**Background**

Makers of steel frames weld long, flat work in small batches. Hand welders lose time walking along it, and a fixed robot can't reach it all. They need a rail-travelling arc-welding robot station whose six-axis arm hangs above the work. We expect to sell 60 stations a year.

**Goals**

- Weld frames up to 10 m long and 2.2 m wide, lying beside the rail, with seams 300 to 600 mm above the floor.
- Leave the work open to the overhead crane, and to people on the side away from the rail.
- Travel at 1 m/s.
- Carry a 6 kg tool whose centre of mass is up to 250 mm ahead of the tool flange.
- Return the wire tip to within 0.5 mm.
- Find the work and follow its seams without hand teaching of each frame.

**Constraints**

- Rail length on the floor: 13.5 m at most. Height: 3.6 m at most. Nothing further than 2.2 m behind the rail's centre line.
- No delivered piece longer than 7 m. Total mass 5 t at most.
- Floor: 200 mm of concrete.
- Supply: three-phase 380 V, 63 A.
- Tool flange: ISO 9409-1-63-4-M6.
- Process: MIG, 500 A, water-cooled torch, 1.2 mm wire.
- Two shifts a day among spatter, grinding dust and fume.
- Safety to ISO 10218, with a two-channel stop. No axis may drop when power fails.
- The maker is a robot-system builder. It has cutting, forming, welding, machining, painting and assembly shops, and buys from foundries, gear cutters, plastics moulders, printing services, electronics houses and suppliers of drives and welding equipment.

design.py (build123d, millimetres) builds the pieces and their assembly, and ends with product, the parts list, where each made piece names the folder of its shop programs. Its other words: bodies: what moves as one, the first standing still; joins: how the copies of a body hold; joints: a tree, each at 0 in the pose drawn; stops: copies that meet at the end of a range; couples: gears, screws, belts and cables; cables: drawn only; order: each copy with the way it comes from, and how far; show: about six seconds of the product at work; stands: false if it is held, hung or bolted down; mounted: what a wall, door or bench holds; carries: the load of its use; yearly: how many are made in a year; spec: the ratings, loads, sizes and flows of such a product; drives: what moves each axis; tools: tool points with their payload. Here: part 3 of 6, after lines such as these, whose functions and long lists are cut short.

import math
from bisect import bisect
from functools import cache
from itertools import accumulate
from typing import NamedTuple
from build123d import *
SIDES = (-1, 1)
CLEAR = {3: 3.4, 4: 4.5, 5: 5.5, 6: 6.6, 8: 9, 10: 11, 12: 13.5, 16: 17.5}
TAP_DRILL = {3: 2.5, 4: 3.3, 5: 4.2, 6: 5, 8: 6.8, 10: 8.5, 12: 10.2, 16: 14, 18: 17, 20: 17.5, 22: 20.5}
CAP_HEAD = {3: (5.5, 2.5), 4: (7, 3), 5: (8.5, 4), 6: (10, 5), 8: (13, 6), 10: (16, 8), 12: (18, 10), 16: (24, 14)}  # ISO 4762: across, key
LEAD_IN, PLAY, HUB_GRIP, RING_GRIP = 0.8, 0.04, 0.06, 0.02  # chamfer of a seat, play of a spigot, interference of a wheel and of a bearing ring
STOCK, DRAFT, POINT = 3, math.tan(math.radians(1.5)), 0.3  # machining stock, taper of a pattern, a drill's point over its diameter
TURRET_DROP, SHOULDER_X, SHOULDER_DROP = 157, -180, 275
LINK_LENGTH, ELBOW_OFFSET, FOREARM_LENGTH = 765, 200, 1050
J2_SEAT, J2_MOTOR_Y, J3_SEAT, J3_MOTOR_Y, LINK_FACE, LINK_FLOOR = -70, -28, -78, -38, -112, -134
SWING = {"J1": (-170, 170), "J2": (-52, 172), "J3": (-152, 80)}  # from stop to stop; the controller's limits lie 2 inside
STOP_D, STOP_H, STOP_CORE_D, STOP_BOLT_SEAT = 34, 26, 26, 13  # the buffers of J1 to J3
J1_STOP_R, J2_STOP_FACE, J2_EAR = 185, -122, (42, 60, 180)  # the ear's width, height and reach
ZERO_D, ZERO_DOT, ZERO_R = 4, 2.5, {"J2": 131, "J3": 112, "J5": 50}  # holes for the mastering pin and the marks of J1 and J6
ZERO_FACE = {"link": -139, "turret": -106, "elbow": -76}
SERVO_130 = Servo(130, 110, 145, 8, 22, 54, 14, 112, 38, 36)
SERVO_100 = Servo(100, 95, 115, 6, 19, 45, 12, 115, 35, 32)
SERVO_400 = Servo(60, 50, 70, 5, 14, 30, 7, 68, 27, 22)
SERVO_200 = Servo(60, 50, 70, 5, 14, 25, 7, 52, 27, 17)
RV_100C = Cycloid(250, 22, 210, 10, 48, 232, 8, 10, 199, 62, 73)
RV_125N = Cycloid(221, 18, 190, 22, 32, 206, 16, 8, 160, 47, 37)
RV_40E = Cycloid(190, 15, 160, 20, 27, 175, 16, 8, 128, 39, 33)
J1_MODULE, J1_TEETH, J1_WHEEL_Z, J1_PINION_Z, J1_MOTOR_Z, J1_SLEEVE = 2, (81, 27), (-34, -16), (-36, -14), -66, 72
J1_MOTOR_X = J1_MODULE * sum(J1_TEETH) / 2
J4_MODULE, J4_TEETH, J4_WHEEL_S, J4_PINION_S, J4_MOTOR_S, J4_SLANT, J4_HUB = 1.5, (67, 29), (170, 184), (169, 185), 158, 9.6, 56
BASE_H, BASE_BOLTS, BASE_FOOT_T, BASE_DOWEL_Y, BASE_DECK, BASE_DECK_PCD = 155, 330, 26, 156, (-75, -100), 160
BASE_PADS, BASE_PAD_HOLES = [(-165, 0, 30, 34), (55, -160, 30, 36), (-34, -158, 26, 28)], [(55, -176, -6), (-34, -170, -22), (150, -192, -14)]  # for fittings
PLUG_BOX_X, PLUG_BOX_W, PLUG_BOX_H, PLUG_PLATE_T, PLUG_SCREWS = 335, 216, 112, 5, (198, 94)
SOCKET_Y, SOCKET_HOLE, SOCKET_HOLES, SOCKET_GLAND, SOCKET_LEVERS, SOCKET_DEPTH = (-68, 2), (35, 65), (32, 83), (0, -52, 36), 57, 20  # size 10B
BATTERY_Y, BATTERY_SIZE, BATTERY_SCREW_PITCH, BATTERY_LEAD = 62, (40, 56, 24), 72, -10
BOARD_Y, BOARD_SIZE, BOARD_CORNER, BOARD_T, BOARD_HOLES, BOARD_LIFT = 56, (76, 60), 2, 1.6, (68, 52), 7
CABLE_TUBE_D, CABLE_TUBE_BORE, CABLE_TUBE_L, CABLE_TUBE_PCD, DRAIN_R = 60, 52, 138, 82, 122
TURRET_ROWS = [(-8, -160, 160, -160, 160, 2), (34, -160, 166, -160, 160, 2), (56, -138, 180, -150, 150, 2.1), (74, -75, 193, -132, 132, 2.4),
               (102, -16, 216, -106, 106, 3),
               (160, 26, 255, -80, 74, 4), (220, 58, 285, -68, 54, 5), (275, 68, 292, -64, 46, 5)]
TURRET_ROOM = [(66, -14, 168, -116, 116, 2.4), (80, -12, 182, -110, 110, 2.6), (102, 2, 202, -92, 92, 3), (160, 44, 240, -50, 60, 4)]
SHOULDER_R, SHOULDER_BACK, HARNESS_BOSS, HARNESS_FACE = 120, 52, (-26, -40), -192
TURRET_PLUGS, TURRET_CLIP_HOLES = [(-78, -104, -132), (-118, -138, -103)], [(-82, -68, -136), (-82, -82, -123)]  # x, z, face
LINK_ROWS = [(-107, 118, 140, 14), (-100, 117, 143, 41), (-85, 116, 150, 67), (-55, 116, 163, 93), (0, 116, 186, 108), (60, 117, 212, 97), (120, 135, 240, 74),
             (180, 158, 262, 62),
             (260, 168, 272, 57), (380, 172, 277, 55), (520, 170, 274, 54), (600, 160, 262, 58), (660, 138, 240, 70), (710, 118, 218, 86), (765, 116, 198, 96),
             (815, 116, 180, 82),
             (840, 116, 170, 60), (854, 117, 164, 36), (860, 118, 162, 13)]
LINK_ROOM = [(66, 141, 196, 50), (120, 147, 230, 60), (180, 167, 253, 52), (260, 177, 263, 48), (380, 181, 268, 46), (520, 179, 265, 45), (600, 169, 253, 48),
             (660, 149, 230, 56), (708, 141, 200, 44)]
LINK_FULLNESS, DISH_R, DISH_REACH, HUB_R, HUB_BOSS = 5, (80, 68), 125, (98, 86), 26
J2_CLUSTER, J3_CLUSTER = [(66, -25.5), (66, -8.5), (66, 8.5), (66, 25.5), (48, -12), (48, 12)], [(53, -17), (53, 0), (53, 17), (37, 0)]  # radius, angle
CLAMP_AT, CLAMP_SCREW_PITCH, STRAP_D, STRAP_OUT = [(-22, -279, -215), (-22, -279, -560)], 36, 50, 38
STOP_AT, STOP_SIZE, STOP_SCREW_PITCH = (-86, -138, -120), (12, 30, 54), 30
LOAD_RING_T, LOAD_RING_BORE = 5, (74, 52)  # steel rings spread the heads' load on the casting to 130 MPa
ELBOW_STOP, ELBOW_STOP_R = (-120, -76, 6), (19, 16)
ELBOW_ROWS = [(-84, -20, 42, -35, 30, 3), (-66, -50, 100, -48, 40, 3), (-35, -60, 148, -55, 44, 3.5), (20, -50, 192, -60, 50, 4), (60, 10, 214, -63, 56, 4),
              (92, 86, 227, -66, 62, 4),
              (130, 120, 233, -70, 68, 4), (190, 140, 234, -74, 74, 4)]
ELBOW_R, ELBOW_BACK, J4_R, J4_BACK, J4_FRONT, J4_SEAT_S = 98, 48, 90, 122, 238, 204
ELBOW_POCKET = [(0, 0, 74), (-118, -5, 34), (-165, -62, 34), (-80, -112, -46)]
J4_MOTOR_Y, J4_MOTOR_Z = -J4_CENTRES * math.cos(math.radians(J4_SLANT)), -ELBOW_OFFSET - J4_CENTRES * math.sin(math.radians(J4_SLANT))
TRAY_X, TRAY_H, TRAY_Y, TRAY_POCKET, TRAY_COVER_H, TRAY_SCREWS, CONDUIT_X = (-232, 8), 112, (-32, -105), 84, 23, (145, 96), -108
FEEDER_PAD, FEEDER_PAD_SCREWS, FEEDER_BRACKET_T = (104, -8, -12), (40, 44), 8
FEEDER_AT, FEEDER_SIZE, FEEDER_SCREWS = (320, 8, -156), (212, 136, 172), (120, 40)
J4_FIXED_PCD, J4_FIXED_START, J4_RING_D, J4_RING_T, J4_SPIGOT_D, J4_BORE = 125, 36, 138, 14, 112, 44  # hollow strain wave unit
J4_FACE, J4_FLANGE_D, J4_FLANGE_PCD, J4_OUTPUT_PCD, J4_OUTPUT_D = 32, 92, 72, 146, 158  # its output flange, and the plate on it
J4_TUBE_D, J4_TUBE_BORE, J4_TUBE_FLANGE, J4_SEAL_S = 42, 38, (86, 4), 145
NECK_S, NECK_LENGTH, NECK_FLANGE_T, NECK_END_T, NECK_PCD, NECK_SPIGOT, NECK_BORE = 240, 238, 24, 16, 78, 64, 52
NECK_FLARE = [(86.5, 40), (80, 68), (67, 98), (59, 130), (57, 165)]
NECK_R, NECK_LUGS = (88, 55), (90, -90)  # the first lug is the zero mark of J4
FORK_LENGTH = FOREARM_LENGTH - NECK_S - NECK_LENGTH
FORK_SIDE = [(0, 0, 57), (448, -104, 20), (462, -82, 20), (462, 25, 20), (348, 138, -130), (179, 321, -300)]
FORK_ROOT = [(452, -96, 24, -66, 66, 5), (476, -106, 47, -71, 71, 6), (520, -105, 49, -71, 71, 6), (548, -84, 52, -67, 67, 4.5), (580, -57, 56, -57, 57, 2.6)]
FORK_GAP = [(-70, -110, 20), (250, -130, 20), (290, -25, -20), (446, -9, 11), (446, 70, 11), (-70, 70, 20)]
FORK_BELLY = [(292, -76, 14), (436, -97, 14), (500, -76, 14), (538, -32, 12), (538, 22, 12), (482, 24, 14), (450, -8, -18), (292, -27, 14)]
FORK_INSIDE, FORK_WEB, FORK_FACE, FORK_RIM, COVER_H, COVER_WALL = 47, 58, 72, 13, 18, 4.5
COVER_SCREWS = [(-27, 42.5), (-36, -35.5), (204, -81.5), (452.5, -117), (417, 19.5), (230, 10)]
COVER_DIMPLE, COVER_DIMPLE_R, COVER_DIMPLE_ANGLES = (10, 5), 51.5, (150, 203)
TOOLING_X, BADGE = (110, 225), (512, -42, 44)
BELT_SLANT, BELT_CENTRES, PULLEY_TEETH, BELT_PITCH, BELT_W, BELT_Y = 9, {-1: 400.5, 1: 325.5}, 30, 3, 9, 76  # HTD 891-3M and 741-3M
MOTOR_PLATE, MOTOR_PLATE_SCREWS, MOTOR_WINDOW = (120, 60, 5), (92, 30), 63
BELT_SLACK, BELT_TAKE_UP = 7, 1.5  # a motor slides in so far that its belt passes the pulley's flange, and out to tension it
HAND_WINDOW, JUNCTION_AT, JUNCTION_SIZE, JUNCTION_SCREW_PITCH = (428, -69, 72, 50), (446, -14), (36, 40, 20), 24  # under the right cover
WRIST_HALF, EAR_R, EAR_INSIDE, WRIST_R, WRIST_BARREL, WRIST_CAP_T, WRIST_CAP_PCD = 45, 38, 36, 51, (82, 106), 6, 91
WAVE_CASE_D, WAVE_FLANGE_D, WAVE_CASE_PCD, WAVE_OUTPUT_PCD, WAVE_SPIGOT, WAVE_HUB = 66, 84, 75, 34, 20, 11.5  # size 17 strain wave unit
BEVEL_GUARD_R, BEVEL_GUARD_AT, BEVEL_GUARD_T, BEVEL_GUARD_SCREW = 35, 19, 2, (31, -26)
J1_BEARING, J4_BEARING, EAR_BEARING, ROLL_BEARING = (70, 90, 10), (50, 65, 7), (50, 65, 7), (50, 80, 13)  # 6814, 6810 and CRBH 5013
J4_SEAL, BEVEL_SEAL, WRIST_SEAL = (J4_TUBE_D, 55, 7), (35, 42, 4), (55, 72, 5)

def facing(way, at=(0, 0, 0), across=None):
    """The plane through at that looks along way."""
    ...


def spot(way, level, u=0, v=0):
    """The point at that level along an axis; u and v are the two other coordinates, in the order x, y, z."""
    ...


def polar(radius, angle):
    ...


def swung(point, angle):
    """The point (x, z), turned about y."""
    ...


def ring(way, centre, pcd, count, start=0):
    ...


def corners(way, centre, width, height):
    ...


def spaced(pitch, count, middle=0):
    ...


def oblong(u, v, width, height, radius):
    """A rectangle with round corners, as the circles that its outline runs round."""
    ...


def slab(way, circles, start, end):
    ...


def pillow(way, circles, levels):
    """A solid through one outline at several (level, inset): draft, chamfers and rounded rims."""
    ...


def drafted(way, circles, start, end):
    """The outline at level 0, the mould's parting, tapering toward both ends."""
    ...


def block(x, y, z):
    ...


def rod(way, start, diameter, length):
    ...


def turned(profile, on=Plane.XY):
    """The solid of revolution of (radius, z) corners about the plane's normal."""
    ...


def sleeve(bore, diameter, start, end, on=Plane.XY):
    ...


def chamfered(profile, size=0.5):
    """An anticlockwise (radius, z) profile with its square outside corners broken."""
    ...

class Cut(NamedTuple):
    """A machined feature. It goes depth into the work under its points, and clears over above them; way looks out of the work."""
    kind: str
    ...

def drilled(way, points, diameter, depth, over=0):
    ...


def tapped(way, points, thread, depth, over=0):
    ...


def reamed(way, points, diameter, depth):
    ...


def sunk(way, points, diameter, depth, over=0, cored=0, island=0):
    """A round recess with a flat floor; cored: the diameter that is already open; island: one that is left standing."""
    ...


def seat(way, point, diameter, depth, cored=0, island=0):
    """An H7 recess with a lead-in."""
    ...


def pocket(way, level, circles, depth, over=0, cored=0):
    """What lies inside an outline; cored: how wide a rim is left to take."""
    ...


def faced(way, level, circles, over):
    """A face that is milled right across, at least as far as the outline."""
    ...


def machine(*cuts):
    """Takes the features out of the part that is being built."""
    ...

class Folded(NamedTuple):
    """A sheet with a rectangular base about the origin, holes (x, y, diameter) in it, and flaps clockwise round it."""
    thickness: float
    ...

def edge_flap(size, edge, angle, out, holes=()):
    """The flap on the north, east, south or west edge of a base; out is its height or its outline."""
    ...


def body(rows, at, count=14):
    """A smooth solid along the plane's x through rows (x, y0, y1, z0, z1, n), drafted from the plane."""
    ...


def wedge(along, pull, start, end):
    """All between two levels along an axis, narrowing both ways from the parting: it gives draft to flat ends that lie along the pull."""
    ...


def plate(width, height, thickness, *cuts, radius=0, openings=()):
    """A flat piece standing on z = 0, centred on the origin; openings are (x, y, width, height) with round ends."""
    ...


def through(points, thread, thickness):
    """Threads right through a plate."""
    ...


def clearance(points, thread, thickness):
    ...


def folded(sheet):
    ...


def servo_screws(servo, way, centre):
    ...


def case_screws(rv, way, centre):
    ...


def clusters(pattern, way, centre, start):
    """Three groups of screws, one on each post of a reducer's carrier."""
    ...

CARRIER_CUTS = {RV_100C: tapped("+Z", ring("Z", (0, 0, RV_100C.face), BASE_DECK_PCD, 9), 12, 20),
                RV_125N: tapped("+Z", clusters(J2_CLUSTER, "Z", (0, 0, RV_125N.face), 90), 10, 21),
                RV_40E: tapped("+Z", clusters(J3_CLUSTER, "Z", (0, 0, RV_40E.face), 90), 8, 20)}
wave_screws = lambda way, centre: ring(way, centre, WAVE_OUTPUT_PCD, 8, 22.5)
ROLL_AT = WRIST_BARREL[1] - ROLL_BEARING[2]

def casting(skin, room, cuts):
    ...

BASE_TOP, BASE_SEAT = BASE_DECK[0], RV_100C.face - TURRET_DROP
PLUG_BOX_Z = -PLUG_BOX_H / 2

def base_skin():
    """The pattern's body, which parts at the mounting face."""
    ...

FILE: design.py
@cache
def base_room():
    """The cored cable room and plug box, with their prints."""
    with BuildPart() as part:
        add(turned([(0, BASE_TOP + STOCK), (138, BASE_TOP + STOCK), (145, BASE_TOP + 10), (147, STOCK), (146, 40), (0, 40)]))
        add(slab("X", oblong(0, -42, 120, 56, 12), 100, 190))
        add(slab("X", oblong(0, PLUG_BOX_Z, PLUG_BOX_W - 40, PLUG_BOX_H - 26, 10), 176, PLUG_BOX_X + 20))
    return part.part


BASE_DRAINS = [drilled("+Z", ring("Z", (0, 0, BASE_TOP + STOCK), 2 * DRAIN_R, 4, 45), 8.5, 34)]
EARTH_POINT = Vector(*polar(60, -60), BASE_TOP)
PLUG_FACE = oblong(PLUG_BOX_X + 16, 0, 32, PLUG_BOX_W + 50, 11)
BASE_CUTS = [faced("+Z", 0, [(165, -165, 40), (325, -100, 20), (325, 100, 20), (165, 165, 40), (-165, 165, 40), (-165, -165, 40)], STOCK),
             sunk("+Z", [(0, 0, BASE_TOP)], 190, 0, STOCK), pocket("+Z", 0, PLUG_FACE, PLUG_BOX_H / 2 + 1),
             sunk("+Z", [(0, 0, BASE_TOP)], CABLE_TUBE_D - 2, 30),
             drilled("+Z", ring("Z", (0, 0, BASE_TOP), BASE_DECK_PCD, 9), CLEAR[12], 30),
             tapped("+Z", [*ring("Z", (0, 0, BASE_TOP), CABLE_TUBE_PCD, 3), EARTH_POINT], 5, 12),
             drilled("+Z", corners("Z", (0, 0, 0), BASE_BOLTS, BASE_BOLTS), 18, 42), reamed("+Z", [(0, side * BASE_DOWEL_Y, 0) for side in SIDES], 8, 16),
             sunk("-Z", [(0, 0, -BASE_H)], 330, 0, STOCK, 270), sunk("-Z", [(0, 0, BASE_DECK[1])], 216, 0, STOCK, 50),
             seat("-Z", (0, 0, BASE_DECK[1]), RV_100C.carrier_d, BASE_SEAT - BASE_DECK[1], 50),
             seat("-Z", (0, 0, BASE_SEAT), CABLE_TUBE_D + 2, BASE_TOP - BASE_SEAT + 1, 50),
             pocket("-Z", -PLUG_BOX_H, PLUG_FACE, PLUG_BOX_H / 2), sunk("-Z", corners("Z", (0, 0, -BASE_FOOT_T), BASE_BOLTS, BASE_BOLTS), 34, 0, 24)]
BASE_PLUGS = {"-X": Vector(-178, 0, -20), "-Y": Vector(55, -176, -20)}
BASE_SIDE_CUTS = [tapped("+X", corners("X", (PLUG_BOX_X, 0, PLUG_BOX_Z), *PLUG_SCREWS), 5, 12),
                  *(tapped(way, [at], 8, 12, 3) for way, at in BASE_PLUGS.items()),
                  tapped("-Y", BASE_PAD_HOLES, 5, 8, 4), drilled("-Y", [(0, -160, 8 - BASE_H)], ZERO_DOT, 3, 2)]  # zero mark of J1


@cache
def make_base():
    return casting(base_skin(), base_room(), BASE_DRAINS + BASE_CUTS + BASE_SIDE_CUTS)


BOARD_STANDOFFS = corners("Z", (BOARD_Y, 0, 0), *BOARD_HOLES[::-1])
BATTERY_SCREWS = [(BATTERY_Y, v, 0) for v in spaced(BATTERY_SCREW_PITCH, 2)]
SOCKET_SCREWS = [p for y in SOCKET_Y for p in corners("Z", (y, 0, 0), *SOCKET_HOLES)]
PLUG_PLATE_CUTS = [through(SOCKET_SCREWS + BATTERY_SCREWS, 4, PLUG_PLATE_T), clearance([(BATTERY_Y + BATTERY_LEAD, 0)], 8, PLUG_PLATE_T),
                   drilled("+Z", [p + Vector(0, 0, PLUG_PLATE_T) for p in BOARD_STANDOFFS], 4.2, PLUG_PLATE_T + 1)]


@cache
def make_plug_plate():
    with BuildPart() as part:
        with BuildSketch():
            RectangleRounded(PLUG_BOX_W - 4, PLUG_BOX_H - 4, 6)
            with Locations(*((y, 0) for y in SOCKET_Y)):
                RectangleRounded(*SOCKET_HOLE, 3, mode=Mode.SUBTRACT)
            with GridLocations(*PLUG_SCREWS, 2, 2):
                Circle(CLEAR[5] / 2, mode=Mode.SUBTRACT)
        extrude(amount=PLUG_PLATE_T)
        machine(*PLUG_PLATE_CUTS)
    return part.part


@cache
def make_socket():
    """Bulkhead housing with its keyed insert, and the cable's hood latched on by a lever at each end."""
    with BuildPart() as part:
        add([slab("Z", oblong(0, 0, 43, 93, 5), 0, 4), slab("Z", oblong(0, 0, 43, 73, 5), 4, 58),
             slab("Z", oblong(0, 0, SOCKET_HOLE[0] - 2, SOCKET_HOLE[1] - 2, 3), -SOCKET_DEPTH, 0), rod("+Y", SOCKET_GLAND, 23, 16)])
        add([slab("X", [(end * 12, 14, 6), (end * 29, 36, 5)], side * 21, side * SOCKET_LEVERS / 2) for side in SIDES for end in SIDES])
        machine(clearance(corners("Z", (0, 0, 0), *SOCKET_HOLES), 4, 4))
    return part.part


@cache
def make_battery_box():
    """It keeps the encoders' turn counts while the arm is unplugged."""
    wide, long, high = BATTERY_SIZE
    with BuildPart() as part:
        add([slab("Z", oblong(0, 0, 16, BATTERY_SCREW_PITCH + 12, 6), 0, 4), pillow("Z", oblong(0, 0, wide, long, 5), [(0, 0), (high - 2, 0.5), (high, 2)]),
             rod("-Z", (BATTERY_LEAD, 0, 0), CLEAR[8] - 0.4, PLUG_PLATE_T)])
        machine(clearance([(0, v) for v in spaced(BATTERY_SCREW_PITCH, 2)], 4, 4))
    return part.part


@cache
def make_board():
    return plate(*BOARD_SIZE, BOARD_T, radius=BOARD_CORNER, openings=[(p.X, p.Y, 3.2, 3.2) for p in corners("Z", (0, 0, 0), *BOARD_HOLES)])


LUG_T, LUG_END = 1.6, (16, 0, 3)


@cache
def make_earth_lug():
    with BuildPart() as part:
        add([slab("Z", [(0, 0, 5), (9, 0, 2)], 0, LUG_T), rod("-X", LUG_END, 5.5, 8)])
        Hole(CLEAR[5] / 2)
    return part.part


@cache
def make_standoff():
    with BuildPart() as part:
        add(sleeve(3, 4.2, 0, BOARD_LIFT + PLUG_PLATE_T))
    return part.part


TUBE_FLANGE_T = 6
CABLE_TUBE = chamfered([(CABLE_TUBE_BORE / 2, -CABLE_TUBE_L), (CABLE_TUBE_D / 2, -CABLE_TUBE_L), (CABLE_TUBE_D / 2, -18),
                        (CABLE_TUBE_D / 2 + 1 - PLAY / 2, -16), (CABLE_TUBE_D / 2 + 1 - PLAY / 2, 0),
                        (47, 0), (47, TUBE_FLANGE_T), (CABLE_TUBE_BORE / 2, TUBE_FLANGE_T)], 0.8)
CABLE_TUBE_CUTS = [clearance(ring("Z", (0, 0, 0), CABLE_TUBE_PCD, 3), 5, TUBE_FLANGE_T)]


def lathed(profile, *cuts):
    with BuildPart() as part:
        add(turned(profile))
        machine(*cuts)
    return part.part


@cache
def make_cable_tube():
    return lathed(CABLE_TUBE, *CABLE_TUBE_CUTS)


# ---------------------------------------------------------------- turret

DOWN = Plane((0, 0, 0), x_dir=(0, 0, -1), z_dir=(0, 1, 0))
SHOULDER = lambda y: Vector(SHOULDER_X, y, -SHOULDER_DROP)
GEAR_ROOM_D, GEAR_FLOOR, J1_SEAL = 174, -38, (CABLE_TUBE_D, 82, 8)
J1_SEAL_TOP = GEAR_FLOOR - J1_BEARING[2]
HARNESS_SCREWS = corners("Y", (HARNESS_BOSS[0], HARNESS_FACE, HARNESS_BOSS[1]), 44, 24)
J2_STOP = swung((STOP_AT[0] - STOP_SIZE[0] - STOP_D / 2, STOP_AT[2]), SWING["J2"][1])  # from the shoulder's axis
J1_STOP_AT, J2_STOP_AT = Vector(-J1_STOP_R, 0, 0), SHOULDER(J2_STOP_FACE) + Vector(J2_STOP[0], 0, J2_STOP[1])
J2_ZERO = SHOULDER(ZERO_FACE["turret"]) + Vector(0, 0, ZERO_R["J2"])
stop_thread = lambda way, *points: tapped(way, list(points), 12, 25)


def barrel(radius, near, far, centre):
    """A joint's drum about y, drafted from y = 0, with a rounded far edge."""
    return turned([(0, near), (radius + near * DRAFT, near), (radius, 0), (radius - 1, far - 12), (radius - 4, far - 4), (radius - 12, far), (0, far)],
                  facing("+Y", centre))


@cache
def turret_skin():
    with BuildPart() as part:
        add(body(TURRET_ROWS, DOWN, 16) & wedge("Z", "Y", -500, 5.5), clean=False)
        add(barrel(SHOULDER_R, J2_SEAT - STOCK, SHOULDER_BACK, SHOULDER(0)), clean=False)
        add(drafted("Y", oblong(J1_MOTOR_X, -37, 146, 68, 10), -76, 76), clean=False)  # the J1 motor's pad
        add(pillow("Y", oblong(*HARNESS_BOSS, 70, 46, 8), [(HARNESS_FACE - STOCK, 1.5), (-110, -1)]), clean=False)
        add([turned([(0, 60), (15, 60), (12, -face + 2), (0, -face + 2)], facing("-Y", (x, 0, z))) for x, z, face in TURRET_PLUGS], clean=False)
        add(drafted("Y", oblong(9 - J1_STOP_R, -16, 60, 42, 6), -22, 22), clean=False)  # seats of the J1 and J2 buffers
        add(turned([(0, 60), (21, 60), (19, 2 - J2_STOP_FACE), (0, 2 - J2_STOP_FACE)], facing("-Y", (J2_STOP_AT.X, 0, J2_STOP_AT.Z))), clean=False)
        add(drafted("Y", oblong(J2_ZERO.X, J2_ZERO.Z, 22, 20, 5), J2_ZERO.Y, -40), clean=False)
        add(turned([(0, -J2_SEAT - 20), (90, -J2_SEAT - 20), (92, 80), (0, 80)], facing("-Y", SHOULDER(0))), mode=Mode.SUBTRACT, clean=False)
    return part.part


@cache
def turret_recess():
    """The cored well of the J2 motor, with its print."""
    return turned([(0, J2_MOTOR_Y + STOCK), (88, J2_MOTOR_Y + STOCK), (94, J2_MOTOR_Y + 9), (96, 0), (94, 90), (0, 90)], facing("+Y", SHOULDER(0)))


@cache
def turret_room():
    """The cored gear room, cable way and hollow leg, with their prints."""
    with BuildPart() as part:
        add(turned([(0, 40), (GEAR_ROOM_D / 2 - STOCK, 40), (GEAR_ROOM_D / 2 - STOCK, GEAR_FLOOR + STOCK), (28, GEAR_FLOOR + STOCK), (28, -66), (34, -80),
                    (34, -175), (0, -175)]) & wedge("Z", "Y", -170, 38))
        add(body(TURRET_ROOM, DOWN, 6), clean=False)
    return part.part


J1_PORTS = [Vector(side * 18, 157, -24) for side in SIDES]  # grease in and out
J2_PORTS = [SHOULDER(J2_MOTOR_Y) + Vector(0, 0, side * 78) for side in SIDES]
TURRET_EARTH = SHOULDER(J2_MOTOR_Y) + Vector(73, 0, 12)
TURRET_HOLES = [drilled("+Y", J1_PORTS, TAP_DRILL[8], 76, 4), tapped("+Y", J1_PORTS, 8, 10, 4),
                tapped("-Y", [(x, face, z) for x, z, face in TURRET_CLIP_HOLES], 5, 5, 6),
                drilled("-Y", [(0, -154, -7)], ZERO_DOT, 2, 0.6), drilled("-Y", [J2_ZERO], ZERO_D, 12, 1)]  # zero marks of J1 and J2
TURRET_TOOLING = [(*polar(142, angle), 0) for angle in (-48, 48, 92)]
TURRET_CUTS = [faced("+Z", 0, oblong(-14, 0, 396, 330, 100), 6), stop_thread("+Z", J1_STOP_AT),
               seat("+Z", (0, 0, 0), RV_100C.case_d, RV_100C.behind, GEAR_ROOM_D - 8),
               sunk("+Z", [(0, 0, -RV_100C.behind)], GEAR_ROOM_D, -GEAR_FLOOR - RV_100C.behind, 0, 54),
               seat("+Z", (0, 0, GEAR_FLOOR), J1_BEARING[1] + PLAY, J1_BEARING[2], 54), seat("+Z", (0, 0, J1_SEAL_TOP), J1_SEAL[1], J1_SEAL[2] + 1, 54),
               sunk("+Z", [(0, 0, J1_SEAL_TOP - J1_SEAL[2] - 1)], CABLE_TUBE_D + 3, 18, 0, 54), tapped("+Z", case_screws(RV_100C, "Z", (0, 0, 0)), 10, 21),
               drilled("+Z", TURRET_TOOLING, 8.5, 76),
               pocket("-Z", J1_MOTOR_Z, oblong(J1_MOTOR_X + 10, 0, 154, 170, 11), 0, 26), seat("-Z", (J1_MOTOR_X, 0, J1_MOTOR_Z), SERVO_130.spigot, 5),
               sunk("-Z", [(J1_MOTOR_X, 0, J1_MOTOR_Z + 5)], 64, 53),
               tapped("-Z", servo_screws(SERVO_130, "Z", (J1_MOTOR_X, 0, J1_MOTOR_Z)), 8, 18),
               sunk("-Y", [SHOULDER(J2_SEAT)], 2 * SHOULDER_R + 4, 0, 16, 176), seat("-Y", SHOULDER(J2_SEAT), RV_125N.case_d, RV_125N.behind + 1),
               tapped("-Y", case_screws(RV_125N, "Y", SHOULDER(J2_SEAT)), 8, 19),
               faced("-Y", HARNESS_FACE, oblong(*HARNESS_BOSS, 72, 48, 8), STOCK), tapped("-Y", HARNESS_SCREWS, 6, 14),
               sunk("-Y", [(x, face, z) for x, z, face in TURRET_PLUGS], 28, 0, 3), tapped("-Y", [(x, face, z) for x, z, face in TURRET_PLUGS], 8, 10),
               sunk("-Y", [J2_STOP_AT], 42, 0, 3), stop_thread("-Y", J2_STOP_AT),
               sunk("+Y", [SHOULDER(J2_MOTOR_Y)], 178, 0, 6), seat("+Y", SHOULDER(J2_MOTOR_Y), SERVO_130.spigot, 20),
               tapped("+Y", servo_screws(SERVO_130, "Y", SHOULDER(J2_MOTOR_Y)), 8, 13),
               tapped("+Y", J2_PORTS, 8, 25), tapped("+Y", [TURRET_EARTH], 5, 12)]


@cache
def make_turret():
    return casting(turret_skin(), [turret_room(), turret_recess()], TURRET_CUTS + TURRET_HOLES)


@cache
def make_stop_core():
    with BuildPart() as part:
        add(sleeve(CLEAR[12], STOP_CORE_D, 0, STOP_H))
        machine(sunk("+Z", [(0, 0, STOP_H)], 19, STOP_H - STOP_BOLT_SEAT))
    return part.part


@cache
def make_stop_buffer():
    return lathed(chamfered([(STOP_CORE_D / 2, 0.5), (STOP_D / 2, 0.5), (STOP_D / 2, STOP_H), (STOP_CORE_D / 2, STOP_H)]))


HARNESS_T, HARNESS_BASE, HARNESS_OUT = 4, (104, 66), 84
HARNESS_OFFSET, HARNESS_HOLDER = (18, 6), 46
HARNESS_BRACKET = Folded(HARNESS_T, HARNESS_T, HARNESS_BASE,
                         [(p.X - HARNESS_BOSS[0] - HARNESS_OFFSET[0], p.Z - HARNESS_BOSS[1] - HARNESS_OFFSET[1], CLEAR[6]) for p in HARNESS_SCREWS],
                         [edge_flap(HARNESS_BASE, "E", 90, [(0, 0), (66, 0), (66, HARNESS_OUT - 20), (46, HARNESS_OUT), (0, HARNESS_OUT)],
                                    [(along, HARNESS_HOLDER, CLEAR[6]) for along in spaced(CLAMP_SCREW_PITCH, 2, 33)])])

@cache
def make_harness_bracket():
    return folded(HARNESS_BRACKET)


@cache
def make_hose_holder():
    """The foot of a hose clamp, standing on z = 0."""
    with BuildPart() as part:
        add([slab("Z", oblong(0, 0, 52, 18, 6), 0, 8), block((-8, 8), (-9, 9), (8, 12))])
        machine(clearance([(side * CLAMP_SCREW_PITCH / 2, 0) for side in SIDES], 6, 8))
    return part.part


@cache
def make_hose_strap():
    with BuildPart() as part:
        add(sleeve(STRAP_D, STRAP_D + 4, -4, 4, facing("+X", (0, 0, STRAP_OUT))))
        add(block((-4, 4), (-8, 8), (0, 12)), mode=Mode.SUBTRACT)
    return part.part


# ---------------------------------------------------------------- main link

LINK_PLANE = Plane((0, 0, 0), x_dir=(0, 0, -1), z_dir=(-1, 0, 0))
HUB_Z = (0, -LINK_LENGTH)
HUBS = list(zip(HUB_Z, (-1, 1), HUB_R, DISH_R, (RV_125N, RV_40E), (J2_CLUSTER, J3_CLUSTER)))
J3_STOP_RING = math.hypot(ELBOW_STOP[0], ELBOW_STOP[2])
J3_STOP_GAP = 2 * math.degrees(math.asin(STOP_D / 2 / J3_STOP_RING))
J3_STOPS = [Vector(x, LINK_FACE - 2, z - LINK_LENGTH) for x, z in (swung(ELBOW_STOP[::2], end + side * J3_STOP_GAP) for side, end in zip(SIDES, SWING["J3"]))]
LINK_ZEROS = [Vector(0, ZERO_FACE["link"], z) for z in (ZERO_R["J2"], -LINK_LENGTH - ZERO_R["J3"])]
LINK_EARTH = Vector(25, LINK_FLOOR, 0)


def link_body(rows, count):
    return body([(s, near, far, -half, half, LINK_FULLNESS) for s, near, far, half in rows], LINK_PLANE, count)


@cache
def link_skin():
    with BuildPart() as part:
        add(link_body(LINK_ROWS, 40), clean=False)
        add([rod("-Y", (0, -100, z), 2 * r, 32) & wedge("Y", "X", -200, LINK_FACE + 4) for z, _, r, *_ in HUBS], clean=False)
        add(drafted("X", oblong(*STOP_AT[1:], 32, 58, 8), STOP_AT[0], 0), clean=False)
        add([drafted("X", oblong(y + 15, z, 36, 60, 7), x - 12, 12 - x) for x, y, z in CLAMP_AT], clean=False)
        reach, level = swung(J2_STOP, -SWING["J2"][0])
        top = level - STOP_D / 2 + reach * DRAFT
        add(drafted("X", oblong(J2_STOP_FACE - J2_EAR[0] / 2, top - J2_EAR[1] / 2, *J2_EAR[:2], 8), 50, J2_EAR[2]), clean=False)  # the ear that ends J2 at the back
        add([drafted("X", oblong(p.Y - 18.5, p.Z, 48, 42, 8), min(0, p.X - 24), p.X + 21) for p in J3_STOPS], clean=False)
        add([drafted("X", oblong(p.Y + 12, p.Z + side * 12, 24, 42, 5), -9, 9) for side, p in zip(SIDES, LINK_ZEROS)], clean=False)
    return part.part


@cache
def link_room():
    """The two dishes and the hollow between them, through which the harness runs."""
    with BuildPart() as part:
        add(link_body(LINK_ROOM, 16), clean=False)
        for z, toward, _, r, *_ in HUBS:
            dish = turned([(0, -LINK_FLOOR + STOCK), (r - 4, -LINK_FLOOR + STOCK), (r + 2, -LINK_FLOOR + 9), (r + 10, 240), (r + 10, 320), (0, 320)],
                          facing("-Y", (0, 0, z)))
            mouth = pillow("Y", [(0, z + toward * 40, 52), (0, z + toward * DISH_REACH, 32)], [(-192, 4), (-310, -6)])
            add([dish & wedge("Y", "X", -300, 0), mouth & wedge("Y", "X", -296, 0)], clean=False)
    return part.part


hub_screws = lambda z, pattern: clusters(pattern, "Y", (0, LINK_FLOOR, z), 90)
LINK_TOOLING = [drilled("+Y", [(0, LINK_FACE + 4, z) for z in HUB_Z], TAP_DRILL[10], 32), drilled("-Y", CLAMP_AT, 8.5, 30, 3),
                drilled("+Y", [(x, -158, z) for x, _, z in CLAMP_AT], 8.5, 26)]
LINK_CUTS = [*(cut for z, _, r, _, rv, _ in HUBS
               for cut in (sunk("+Y", [(0, LINK_FACE, z)], 2 * r + 24, 0, 8, island=HUB_BOSS),
                           seat("+Y", (0, LINK_FACE, z), rv.carrier_d, 5, island=HUB_BOSS))),
             *(sunk("-Y", [(0, LINK_FLOOR, z)], 2 * r - 6, 0, 5, island=HUB_BOSS) for z, _, _, r, *_ in HUBS),
             *(pocket("-Y", y, oblong(0, z, 76, 66, 3), 0, 4) for _, y, z in CLAMP_AT),
             *(pocket("+Y", p.Y, oblong(p.X, p.Z, 56, 54, 6.5), 0, 6) for p in J3_STOPS)]
HUB_PLUGS = tapped("-Y", [(0, LINK_FLOOR - STOCK, z) for z in HUB_Z], 10, 16, 1)
LINK_HOLES = [HUB_PLUGS, *(drilled("-Y", hub_screws(z, pattern), CLEAR[CARRIER_CUTS[rv].size], 22) for z, *_, rv, pattern in HUBS),
              tapped("-Y", [(x, y, z + side * CLAMP_SCREW_PITCH / 2) for x, y, z in CLAMP_AT for side in SIDES], 6, 10),
              tapped("-X", [Vector(STOP_AT) + Vector(0, 0, side * STOP_SCREW_PITCH / 2) for side in SIDES], 6, 14),
              stop_thread("+Y", *J3_STOPS), drilled("-Y", LINK_ZEROS, ZERO_D, 25, 1), tapped("-Y", [LINK_EARTH], 5, 11)]


@cache
def make_link():
    return casting(link_skin(), link_room(), LINK_TOOLING + LINK_CUTS + LINK_HOLES)


def load_ring(hub):
    *_, dish, rv, pattern = HUBS[hub]
    with BuildPart() as part:
        add(sleeve(LOAD_RING_BORE[hub], 2 * dish - 7, 0, LOAD_RING_T))
        machine(clearance(clusters(pattern, "Z", (0, 0, 0), 90), CARRIER_CUTS[rv].size, LOAD_RING_T))
    return part.part


@cache
def make_j2_load_ring():
    return load_ring(0)


@cache
def make_j3_load_ring():
    return load_ring(1)


STOP_SCREWS = [(0, side * STOP_SCREW_PITCH / 2, STOP_SIZE[0]) for side in SIDES]
STOP_SINK = 7
STOP_CUTS = [sunk("+Z", STOP_SCREWS, 13, STOP_SINK), drilled("+Z", STOP_SCREWS, CLEAR[6], STOP_SIZE[0] + 0.5)]


@cache
def make_stop_pad():
    return plate(*STOP_SIZE[1:], STOP_SIZE[0], *STOP_CUTS)


# ---------------------------------------------------------------- elbow

J4_AXIS = lambda s: Vector(-s, 0, -ELBOW_OFFSET)
J4_MOTOR = Vector(-J4_MOTOR_S, J4_MOTOR_Y, J4_MOTOR_Z)
TRAY_MIDDLE, TRAY_L = sum(TRAY_X) / 2, TRAY_X[1] - TRAY_X[0]
TRAY = oblong(TRAY_MIDDLE, J4_MOTOR_Z, TRAY_L, TRAY_H, 24)
TRAY_SCREW_POINTS = corners("Y", (-98, TRAY_Y[1], J4_MOTOR_Z), *TRAY_SCREWS)
FEEDER_PAD_POINTS = corners("X", FEEDER_PAD, *FEEDER_PAD_SCREWS)
TRAY_HOLE = Vector(-14, TRAY_Y[0] - 3, J4_MOTOR_Z)
J3_STOP_AT, J4_GEAR_D, J4_GEAR_FLOOR = Vector(ELBOW_STOP), 106, 166
J3_ZERO = Vector(0, ZERO_FACE["elbow"], -ZERO_R["J3"])


@cache
def elbow_skin():
    drum = turned([(0, J4_BACK), (J4_R - 24, J4_BACK), (J4_R - 8, J4_BACK + 8), (J4_R, J4_BACK + 28), (J4_R, 250), (0, 250)], facing("-X", J4_AXIS(0)))
    with BuildPart() as part:
        add(body(ELBOW_ROWS, DOWN), clean=False)
        add(barrel(ELBOW_R, J3_SEAT - STOCK, ELBOW_BACK, (0, 0, 0)), clean=False)
        add(drum & wedge("X", "Y", -J4_FRONT - 4, -J4_BACK - 1), clean=False)
        add(pillow("Y", TRAY, [(TRAY_Y[1] - STOCK, 0), (TRAY_Y[0], -1.5)]), clean=False)
        add(drafted("Y", oblong(FEEDER_PAD[0] - 14, FEEDER_PAD[2], 36, 66, 6), FEEDER_PAD[1] - 35, FEEDER_PAD[1] + 35), clean=False)
        add(turned([(0, 30), (ELBOW_STOP_R[0], 30), (ELBOW_STOP_R[1], -J3_STOP_AT.Y + 2), (0, -J3_STOP_AT.Y + 2)], facing("-Y", (J3_STOP_AT.X, 0, J3_STOP_AT.Z))),
            clean=False)  # seat of the J3 buffer
        add(drafted("Y", oblong(0, J3_ZERO.Z + 8, 22, 36, 5), J3_ZERO.Y, 0), clean=False)
        add([drafted("Y", oblong(-J4_FRONT + 17, -ELBOW_OFFSET - J4_R, 26, 22, 5), -9, 9), drafted("Y", oblong(-20, ELBOW_R - 6, 44, 20, 6), -22, 22)],
            clean=False)  # zero mark and lifting pad
        add([turned([(0, 60), (75, 60), (77, 90), (0, 90)], facing("-Y")),
             pillow("Y", oblong(-60, J4_MOTOR_Z, 186, TRAY_POCKET - 6, 12), [(-120, 0), (-44, 2)])], mode=Mode.SUBTRACT, clean=False)
    return part.part


@cache
def elbow_recess():
    """The cored well of the J3 motor, which runs on into the elbow's leg, with its print."""
    return pillow("Y", ELBOW_POCKET, [(J3_MOTOR_Y + STOCK, 5), (J3_MOTOR_Y + 8, 0), (0, -1), (85, 1)])


@cache
def elbow_room():
    """The cored seat of the J4 reducer and the gear room behind it, with their prints."""
    wide, gears = J4_OUTPUT_D / 2 - 1, J4_GEAR_D / 2 - STOCK
    profile = [(0, 80), (23, 80), (23, J4_GEAR_FLOOR + STOCK), (gears, J4_GEAR_FLOOR + STOCK), (gears, J4_SEAT_S + STOCK), (wide, J4_SEAT_S + STOCK),
               (wide, 285), (0, 285)]
    return turned(profile, facing("-X", J4_AXIS(0))) & wedge("X", "Y", -280, -84)


J3_PORTS, ELBOW_EARTH = [Vector(0, J3_MOTOR_Y, side * 60) for side in SIDES], Vector(57, J3_MOTOR_Y, 8)
ELBOW_TOOLING = [J4_AXIS(J4_SEAT_S) + spot("X", 0, *polar(63, J4_FIXED_START + angle)) for angle in (-30, -90)]
ELBOW_CUTS = [sunk("-Y", [(0, J3_SEAT, 0)], 2 * ELBOW_R + 2, 0, STOCK, 146), seat("-Y", (0, J3_SEAT, 0), RV_40E.case_d, RV_40E.behind + 1),
              tapped("-Y", case_screws(RV_40E, "Y", (0, J3_SEAT, 0)), 8, 18),
              faced("-Y", TRAY_Y[1], [(x, z, r + 1) for x, z, r in TRAY], STOCK),
              pocket("-Y", TRAY_Y[1], oblong((34 - J4_MOTOR_S) / 2, J4_MOTOR_Z, 34 + J4_MOTOR_S, TRAY_POCKET, 10.5), 66),
              tapped("-Y", TRAY_SCREW_POINTS, 5, 14),
              sunk("-Y", [TRAY_HOLE], 34, 5, 5),
              sunk("-Y", [J3_STOP_AT], 36, 0, 3), stop_thread("-Y", J3_STOP_AT),
              sunk("+Y", [(0, J3_MOTOR_Y, 0)], 140, 0, 6), seat("+Y", (0, J3_MOTOR_Y, 0), SERVO_100.spigot, 20),
              tapped("+Y", servo_screws(SERVO_100, "Y", (0, J3_MOTOR_Y, 0)), 6, 11),
              tapped("+Y", J3_PORTS, 8, 25), tapped("+Y", [ELBOW_EARTH], 5, 12),
              sunk("-X", [J4_AXIS(J4_FRONT)], 2 * J4_R + 8, 0, 4, 150), sunk("-X", [J4_AXIS(J4_FRONT)], J4_OUTPUT_D + 4, J4_FRONT - J4_SEAT_S, 0, 96),
              seat("-X", J4_AXIS(J4_SEAT_S), J4_SPIGOT_D, 4, 96),
              sunk("-X", [J4_AXIS(J4_SEAT_S - 4)], J4_GEAR_D, J4_SEAT_S - 4 - J4_GEAR_FLOOR, 0, 44),
              seat("-X", J4_AXIS(J4_GEAR_FLOOR), J4_BEARING[1] + PLAY, J4_BEARING[2], 44),
              sunk("-X", [J4_AXIS(J4_GEAR_FLOOR - J4_BEARING[2])], J4_BEARING[1] - 2, J4_GEAR_FLOOR - J4_BEARING[2] - J4_SEAL_S, 0, 44),
              seat("-X", J4_AXIS(J4_SEAL_S), *J4_SEAL[1:], 44),
              tapped("-X", ring("X", J4_AXIS(J4_SEAT_S), J4_FIXED_PCD, 6, J4_FIXED_START), 6, 13),
              drilled("-X", ELBOW_TOOLING, 8.5, J4_SEAT_S - J4_BACK), pocket("-X", -170, [(-12, 20, 9), (-12, 46, 9)], 70, 12),
              faced("+X", FEEDER_PAD[0], oblong(FEEDER_PAD[1], FEEDER_PAD[2], 72, 68, 6), 4), tapped("+X", FEEDER_PAD_POINTS, 8, 14),
              Cut("flat", "+X", [J4_MOTOR], SERVO_400.spigot, 32)]
J4_PORTS = [J4_AXIS(s) + Vector(0, J4_R - 1, -10) for s in (176, 192)]  # grease in and out
ELBOW_HOLES = [tapped("+X", servo_screws(SERVO_400, "X", J4_MOTOR), 5, 11), drilled("+Y", J4_PORTS, TAP_DRILL[8], 40, 3), tapped("+Y", J4_PORTS, 8, 10, 3),
               drilled("-Y", [J3_ZERO], ZERO_D, 12, 1)]


@cache
def make_elbow():
    return casting(elbow_skin(), [elbow_room(), elbow_recess()], ELBOW_CUTS + ELBOW_HOLES)


def lid(side, circles, height, rim):
    """The outside of a cast cover on y = 0, with a flat crown, a rounded shoulder and stock on its rim; and its core."""
    outside = [(-2, 0), (height - 11, 0.3), (height - 4, 4.5), (height - 1, 9), (height, 14)]
    inside = [(-20, rim + 0.6), (-2, rim), (height - COVER_WALL - 3, rim + 0.5), (height - COVER_WALL, rim + 3.5)]
    return [pillow("Y", circles, [(side * level, inset) for level, inset in levels]) for levels in (outside, inside)]


def lid_cuts(side, circles, height, screws, thread):
    out, back = ("+Y", "-Y")[::side]
    seats = [Vector(x, side * (height - 10), z) for x, z in screws]
    return [faced(back, 0, circles, 2), sunk(out, seats, CAP_HEAD[thread][0] + 1.5, 0, 10), drilled(out, seats, CLEAR[thread], height - 9.5)]


ELBOW_COVER_CUTS = [*lid_cuts(-1, TRAY, TRAY_COVER_H, [(p.X, p.Z) for p in TRAY_SCREW_POINTS], 5), sunk("-Y", [(CONDUIT_X, -TRAY_COVER_H, J4_MOTOR_Z)], 42, 8)]
ELBOW_COVER_ORIGIN = Vector(0, TRAY_Y[1], 0)


def elbow_cover_shapes():
    return lid(-1, TRAY, TRAY_COVER_H, 14)


@cache
def make_elbow_cover():
    return casting(*elbow_cover_shapes(), ELBOW_COVER_CUTS)


@cache
def make_grommet():
    with BuildPart() as part:
        add(turned([(16.5, -7), (23, -7), (23, -COVER_WALL), (21, -COVER_WALL), (21, 0), (25, 0), (24, 4), (16.5, 5)]))
    return part.part


FEEDER_BRACKET_BASE, FEEDER_BRACKET_R = (314, 80), 12
FEEDER_BRACKET_X = FEEDER_PAD[0] + FEEDER_BRACKET_T + FEEDER_BRACKET_R + FEEDER_BRACKET_BASE[0] / 2
FEEDER_SCREW_POINTS = corners("Z", FEEDER_AT, *FEEDER_SCREWS)
FEEDER_BRACKET = Folded(FEEDER_BRACKET_T, FEEDER_BRACKET_R, FEEDER_BRACKET_BASE, [(p.X - FEEDER_BRACKET_X, p.Y, CLEAR[8]) for p in FEEDER_SCREW_POINTS],
                        [edge_flap(FEEDER_BRACKET_BASE, "W", 90, 166,
                                   [(p.Y + FEEDER_BRACKET_BASE[1] / 2, p.Z - FEEDER_AT[2] - FEEDER_BRACKET_T - FEEDER_BRACKET_R, CLEAR[8])
                                    for p in FEEDER_PAD_POINTS])])
FEEDER_CUTS = [tapped("+Z", corners("Z", (0, 0, 0), *FEEDER_SCREWS), 8, 14)]
FEEDER_OUTLET = J4_AXIS(-FEEDER_AT[0] + FEEDER_SIZE[0] / 2 + 60)


@cache
def make_feeder_bracket():
    return folded(FEEDER_BRACKET)


@cache
def make_feeder():
    """Four-roll wire feeder; it hangs from z = 0, with its torch socket on the forearm's axis."""
    x, y, high = FEEDER_SIZE[0] / 2, FEEDER_SIZE[1] / 2, FEEDER_SIZE[2]
    outlet = FEEDER_OUTLET - Vector(FEEDER_AT)
    with BuildPart() as part:
        add(slab("Y", oblong(0, -high / 2, 2 * x, high, 10), -y, y))
        add([slab("Y", oblong(at, z, 66, 9, 4), -y, -y + 5) for at in (-40, 52) for z in spaced(18, 4, -85)], mode=Mode.SUBTRACT)
        add([rod("+X", outlet, 46, 62), turned([(0, 0), (17, 0), (17, 52), (12, 56), (12, 84), (0, 84)], facing("-X", (-x, -40, -135))),
             turned([(0, 0), (7, 0), (7, 22), (20, 22), (20, 28), (8, 28), (8, 40), (0, 40)], facing("+Z", (30, -y + 12, 0)))])
        machine(*FEEDER_CUTS)
    return part.part


# ---------------------------------------------------------------- forearm

NECK_INSIDE = [(56, -30), (56, 62), (48, 122), (46, NECK_LENGTH - NECK_END_T - STOCK), (NECK_BORE / 2 - STOCK, NECK_LENGTH - NECK_END_T - STOCK),
               (NECK_BORE / 2 - STOCK, NECK_LENGTH + 40)]
NECK_FLANGE_TURNED = [(NECK_R[0] + 3, -4), (NECK_R[0] + 3, 0), (J4_OUTPUT_D / 2 + 0.5, 0), (J4_OUTPUT_D / 2, 0.5), (J4_OUTPUT_D / 2, 4), (44.5, 4),
                      (44.5, NECK_LENGTH - NECK_END_T), (0, NECK_LENGTH - NECK_END_T), (0, -4)]
NECK_END_TURNED = [(0, NECK_LENGTH + 8), (0, NECK_LENGTH - 20), (NECK_BORE / 2, NECK_LENGTH - 20), (NECK_BORE / 2, NECK_LENGTH + 3.5),
                   (NECK_SPIGOT / 2 - 0.5, NECK_LENGTH + 3.5), (NECK_SPIGOT / 2 - PLAY / 2, NECK_LENGTH + 3),
                   (NECK_SPIGOT / 2 - PLAY / 2, NECK_LENGTH), (NECK_R[1] + 3, NECK_LENGTH), (NECK_R[1] + 3, NECK_LENGTH + 8)]
NECK_SEATS = ring("Z", (0, 0, NECK_FLANGE_T), J4_OUTPUT_PCD, 8, 22.5)
NECK_CUTS = [sunk("+Z", NECK_SEATS, 16, 0, STOCK), drilled("+Z", ring("Z", (0, 0, NECK_LENGTH), NECK_PCD, 6), CLEAR[6], NECK_END_T + 1)]
NECK_HOLES = [drilled("-Z", ring("Z", (0, 0, 4), J4_OUTPUT_PCD, 8, 22.5), CLEAR[6], NECK_FLANGE_T - 3)]


@cache
def neck_skin():
    with BuildPart() as part:
        with BuildSketch(Plane.XZ):
            with BuildLine():
                Polyline(NECK_FLARE[-1], (NECK_R[1], NECK_LENGTH + 6), (0, NECK_LENGTH + 6), (0, -STOCK), (NECK_R[0], -STOCK), NECK_FLARE[0])
                Spline(*NECK_FLARE, tangents=((-0.04, 1), (-0.03, 1)))
            make_face()
        revolve(axis=Axis.Z)
        lug = pillow("Z", oblong(NECK_R[0] - 3, 0, 30, 18, 4), [(-STOCK, 0), (22, 0.8)])
        add([lug.rotate(Axis.Z, angle) for angle in NECK_LUGS], clean=False)
        recess = pillow("Z", [(J4_OUTPUT_PCD / 2 + 0.5, 0, 9), (NECK_R[0] + 10, 0, 13)], [(NECK_FLANGE_T + 2, 0), (130, -2)])
        add([recess.rotate(Axis.Z, 22.5 + 45 * k) for k in range(8)], mode=Mode.SUBTRACT, clean=False)
    return part.part


@cache
def neck_room():
    return turned([(0, NECK_INSIDE[0][1]), *NECK_INSIDE, (0, NECK_INSIDE[-1][1])])


@cache
def make_neck():
    with BuildPart() as part:
        add(neck_skin(), clean=False)
        add([neck_room(), rod("-Z", (0, 0, 0), 220, 10), turned(NECK_FLANGE_TURNED), turned(NECK_END_TURNED)], mode=Mode.SUBTRACT, clean=False)
        machine(*NECK_CUTS, *NECK_HOLES)
    return part.part


BACKWARD = Plane((0, 0, 0), x_dir=(1, 0, 0), z_dir=(0, -1, 0))
BELT_MOTOR = {side: polar(centres, -BELT_SLANT) for side, centres in BELT_CENTRES.items()}
OUTWARD = {-1: "-Y", 1: "+Y"}
FORK_FACING = [(-40, -110, 20), (462, -120, 21), (462, 50, 21), (-40, 50, 20)]


@cache
def fork_skin():
    floor = FORK_WEB + 2
    with BuildPart() as part:
        add(pillow("Y", FORK_SIDE, [(-FORK_FACE - STOCK, -0.2), (0, -2), (FORK_FACE + STOCK, -0.2)]), clean=False)
        add(body(FORK_ROOT, BACKWARD, 9) & wedge("X", "Y", 0, FORK_LENGTH + 4), clean=False)
        add([pillow("Y", FORK_SIDE, [(side * floor, FORK_RIM + 0.5), (side * 90, FORK_RIM - 0.5)]) for side in SIDES], mode=Mode.SUBTRACT, clean=False)
    return part.part


@cache
def fork_gap():
    """The core between the prongs, over the trough in which the torch cable lies."""
    return pillow("Y", FORK_GAP, [(-FORK_INSIDE, 4), (-FORK_INSIDE + 4, 1), (0, 0), (FORK_INSIDE - 4, 1), (FORK_INSIDE, 4)])


@cache
def fork_room():
    """The cored belly that holds the wrist's motors, with its prints."""
    with BuildPart() as part:
        add(slab("Y", FORK_BELLY, -FORK_INSIDE, FORK_INSIDE))
        add(rod("+X", (490, 0, 0), NECK_BORE - 6, 130) & wedge("X", "Y", 0, 615))
        add([pillow("Y", oblong(*at, MOTOR_WINDOW - 6, MOTOR_WINDOW - 6, 8), [(side * 30, 0), (side * 85, 1.5)]) for side, at in BELT_MOTOR.items()])
    return part.part


def fork_side_cuts(side):
    way, web, motor = OUTWARD[side], side * FORK_WEB, BELT_MOTOR[side]
    slid = (motor[0] - BELT_SLACK / 2, motor[1])
    return [faced(way, side * FORK_FACE, FORK_FACING, 4), sunk(way, [(0, web, 0)], WAVE_FLANGE_D + 3, 0, 4), seat(way, (0, web, 0), WAVE_CASE_D, 13),
            pocket(way, web, oblong(*slid, MOTOR_PLATE[0] + BELT_SLACK + 4, MOTOR_WINDOW + 1, 10), 0, 18),
            pocket(way, web, oblong(*slid, MOTOR_WINDOW + BELT_SLACK + 2, MOTOR_WINDOW, 5.5), 13, 0, 15),
            tapped(way, ring("Y", (0, web, 0), WAVE_CASE_PCD, 6) + corners("Y", (motor[0], web, motor[1]), *MOTOR_PLATE_SCREWS), 4, 13),
            tapped(way, [(x, side * FORK_FACE, z) for x, z in COVER_SCREWS], 4, 10)]


FORK_TOOLING = [drilled(OUTWARD[side], [(x, side * (FORK_WEB + 2), -0.16 * x) for x in TOOLING_X], 8, 15) for side in SIDES]
FORK_EARTH = Vector(400, FORK_WEB, -26)
JUNCTION_SCREWS = [(0, v, 0) for v in spaced(JUNCTION_SCREW_PITCH, 2)]
FORK_CUTS = [*fork_side_cuts(-1), *fork_side_cuts(1), sunk("+Y", [FORK_EARTH + Vector(6, 0, 0)], 28, 0, 4), tapped("+Y", [FORK_EARTH], 5, 13),
             pocket("+Y", FORK_WEB + 3, oblong(*HAND_WINDOW, 12), 16),
             pocket("+Y", FORK_WEB, oblong(*JUNCTION_AT, JUNCTION_SIZE[0] + 4, JUNCTION_SIZE[1] + 4, 5.5), 0, 4),
             tapped("+Y", [(JUNCTION_AT[0], FORK_WEB, JUNCTION_AT[1] + v) for _, v, _ in JUNCTION_SCREWS], 4, 13),
             drilled("-Y", [(-ZERO_R["J5"], -FORK_FACE, 0)], ZERO_D, FORK_FACE - FORK_INSIDE + 1),
             *(sunk(OUTWARD[side], [(BADGE[0], side * (FORK_FACE - 4), BADGE[1])], BADGE[2], 0, 4) for side in SIDES),
             faced("+X", FORK_LENGTH, oblong(0, -2, 126, 130, 30), 4), seat("+X", (FORK_LENGTH, 0, 0), NECK_SPIGOT, 4, 44),
             sunk("+X", [(FORK_LENGTH - 4, 0, 0)], NECK_BORE, 22, 0, 44),
             tapped("+X", ring("X", (FORK_LENGTH, 0, 0), NECK_PCD, 6), 6, 16), Cut("flat", "+X", [(470, 0, 3)], 42, 16)]


@cache
def make_fork():
    return casting(fork_skin(), [fork_gap(), fork_room()], FORK_TOOLING + FORK_CUTS)


def side_cover_cuts(side):
    dimples = [spot("Y", side * COVER_H, *polar(COVER_DIMPLE_R, angle)) for angle in COVER_DIMPLE_ANGLES]
    return [*lid_cuts(side, FORK_SIDE, COVER_H, COVER_SCREWS, 4), sunk(OUTWARD[side], dimples, *COVER_DIMPLE)]


def side_cover_shapes(side):
    return lid(side, FORK_SIDE, COVER_H, FORK_RIM - 1)


@cache
def make_left_cover():
    return casting(*side_cover_shapes(-1), side_cover_cuts(-1))


@cache
def make_right_cover():
    return mirror(make_left_cover(), Plane.XZ)


MOTOR_PLATE_CUTS = [through(servo_screws(SERVO_200, "Z", (0, 0, 0)), 5, MOTOR_PLATE[2])]


@cache
def make_motor_plate():
    """Its slots set the belt's tension."""
    slots = [(p.X + (BELT_SLACK - BELT_TAKE_UP) / 2, p.Y, BELT_SLACK + BELT_TAKE_UP + CLEAR[4], CLEAR[4]) for p in corners("Z", (0, 0, 0), *MOTOR_PLATE_SCREWS)]
    return plate(*MOTOR_PLATE, *MOTOR_PLATE_CUTS, radius=9, openings=[(0, 0, SERVO_200.spigot + 0.3, SERVO_200.spigot + 0.3), *slots])


@cache
def make_junction():
    """The socket block at the end of the arm's harness. The wrist motors go in with their short leads, which are drawn out of the window and plugged here."""
    with BuildPart() as part:
        add(slab("Z", oblong(0, 0, *JUNCTION_SIZE[:2], 4), 0, JUNCTION_SIZE[2]))
        machine(clearance(JUNCTION_SCREWS, 4, JUNCTION_SIZE[2]),
                sunk("+Y", [(x, JUNCTION_SIZE[1] / 2, z) for x in spaced(11, 3) for z in spaced(9, 2, JUNCTION_SIZE[2] / 2)], 7, 3))
    return part.part


# ---------------------------------------------------------------- wrist and torch, along z from the wrist's centre

WRIST_SLOT = oblong(0, -12, 2 * EAR_INSIDE, 2 * EAR_R + 24, 8.5)
WRIST_CAP_SCREWS = ring("Z", (0, 0, WRIST_BARREL[1]), WRIST_CAP_PCD, 6, 30)
WRIST_BORES = [seat("+Z", (0, 0, WRIST_BARREL[1]), ROLL_BEARING[1], ROLL_BEARING[2]), sunk("+Z", [(0, 0, ROLL_AT)], 68, ROLL_AT - EAR_INSIDE + 8),
               tapped("+Z", WRIST_CAP_SCREWS, 4, 10)]
EAR_SINK = 4.2
EAR_CUTS = [seat("+Y", (0, WRIST_HALF, 0), EAR_BEARING[1] + RING_GRIP + PLAY, WRIST_HALF - EAR_INSIDE + 1), seat("-Y", (0, -WRIST_HALF, 0), WAVE_SPIGOT, 10),
            drilled("-Y", wave_screws("Y", (0, -WRIST_HALF, 0)), CLEAR[4], 10), drilled("-Y", [(0, -WRIST_HALF, ZERO_R["J5"])], ZERO_D, 6)]
EAR_SINKS = [sunk("+Y", wave_screws("Y", (0, -EAR_INSIDE, 0)), 7.5, EAR_SINK)]

BEVEL_GUARD_SCREWS = [(side * BEVEL_GUARD_SCREW[0], BEVEL_GUARD_SCREW[1], EAR_R) for side in SIDES]
WRIST_PORT = Vector(WRIST_R, 0, (WRIST_BARREL[0] + ROLL_AT) / 2)  # grease for the mitre gears
WRIST_HOLES = [tapped("-Z", BEVEL_GUARD_SCREWS, 3, 9), tapped("+X", [WRIST_PORT], 5, 20)]
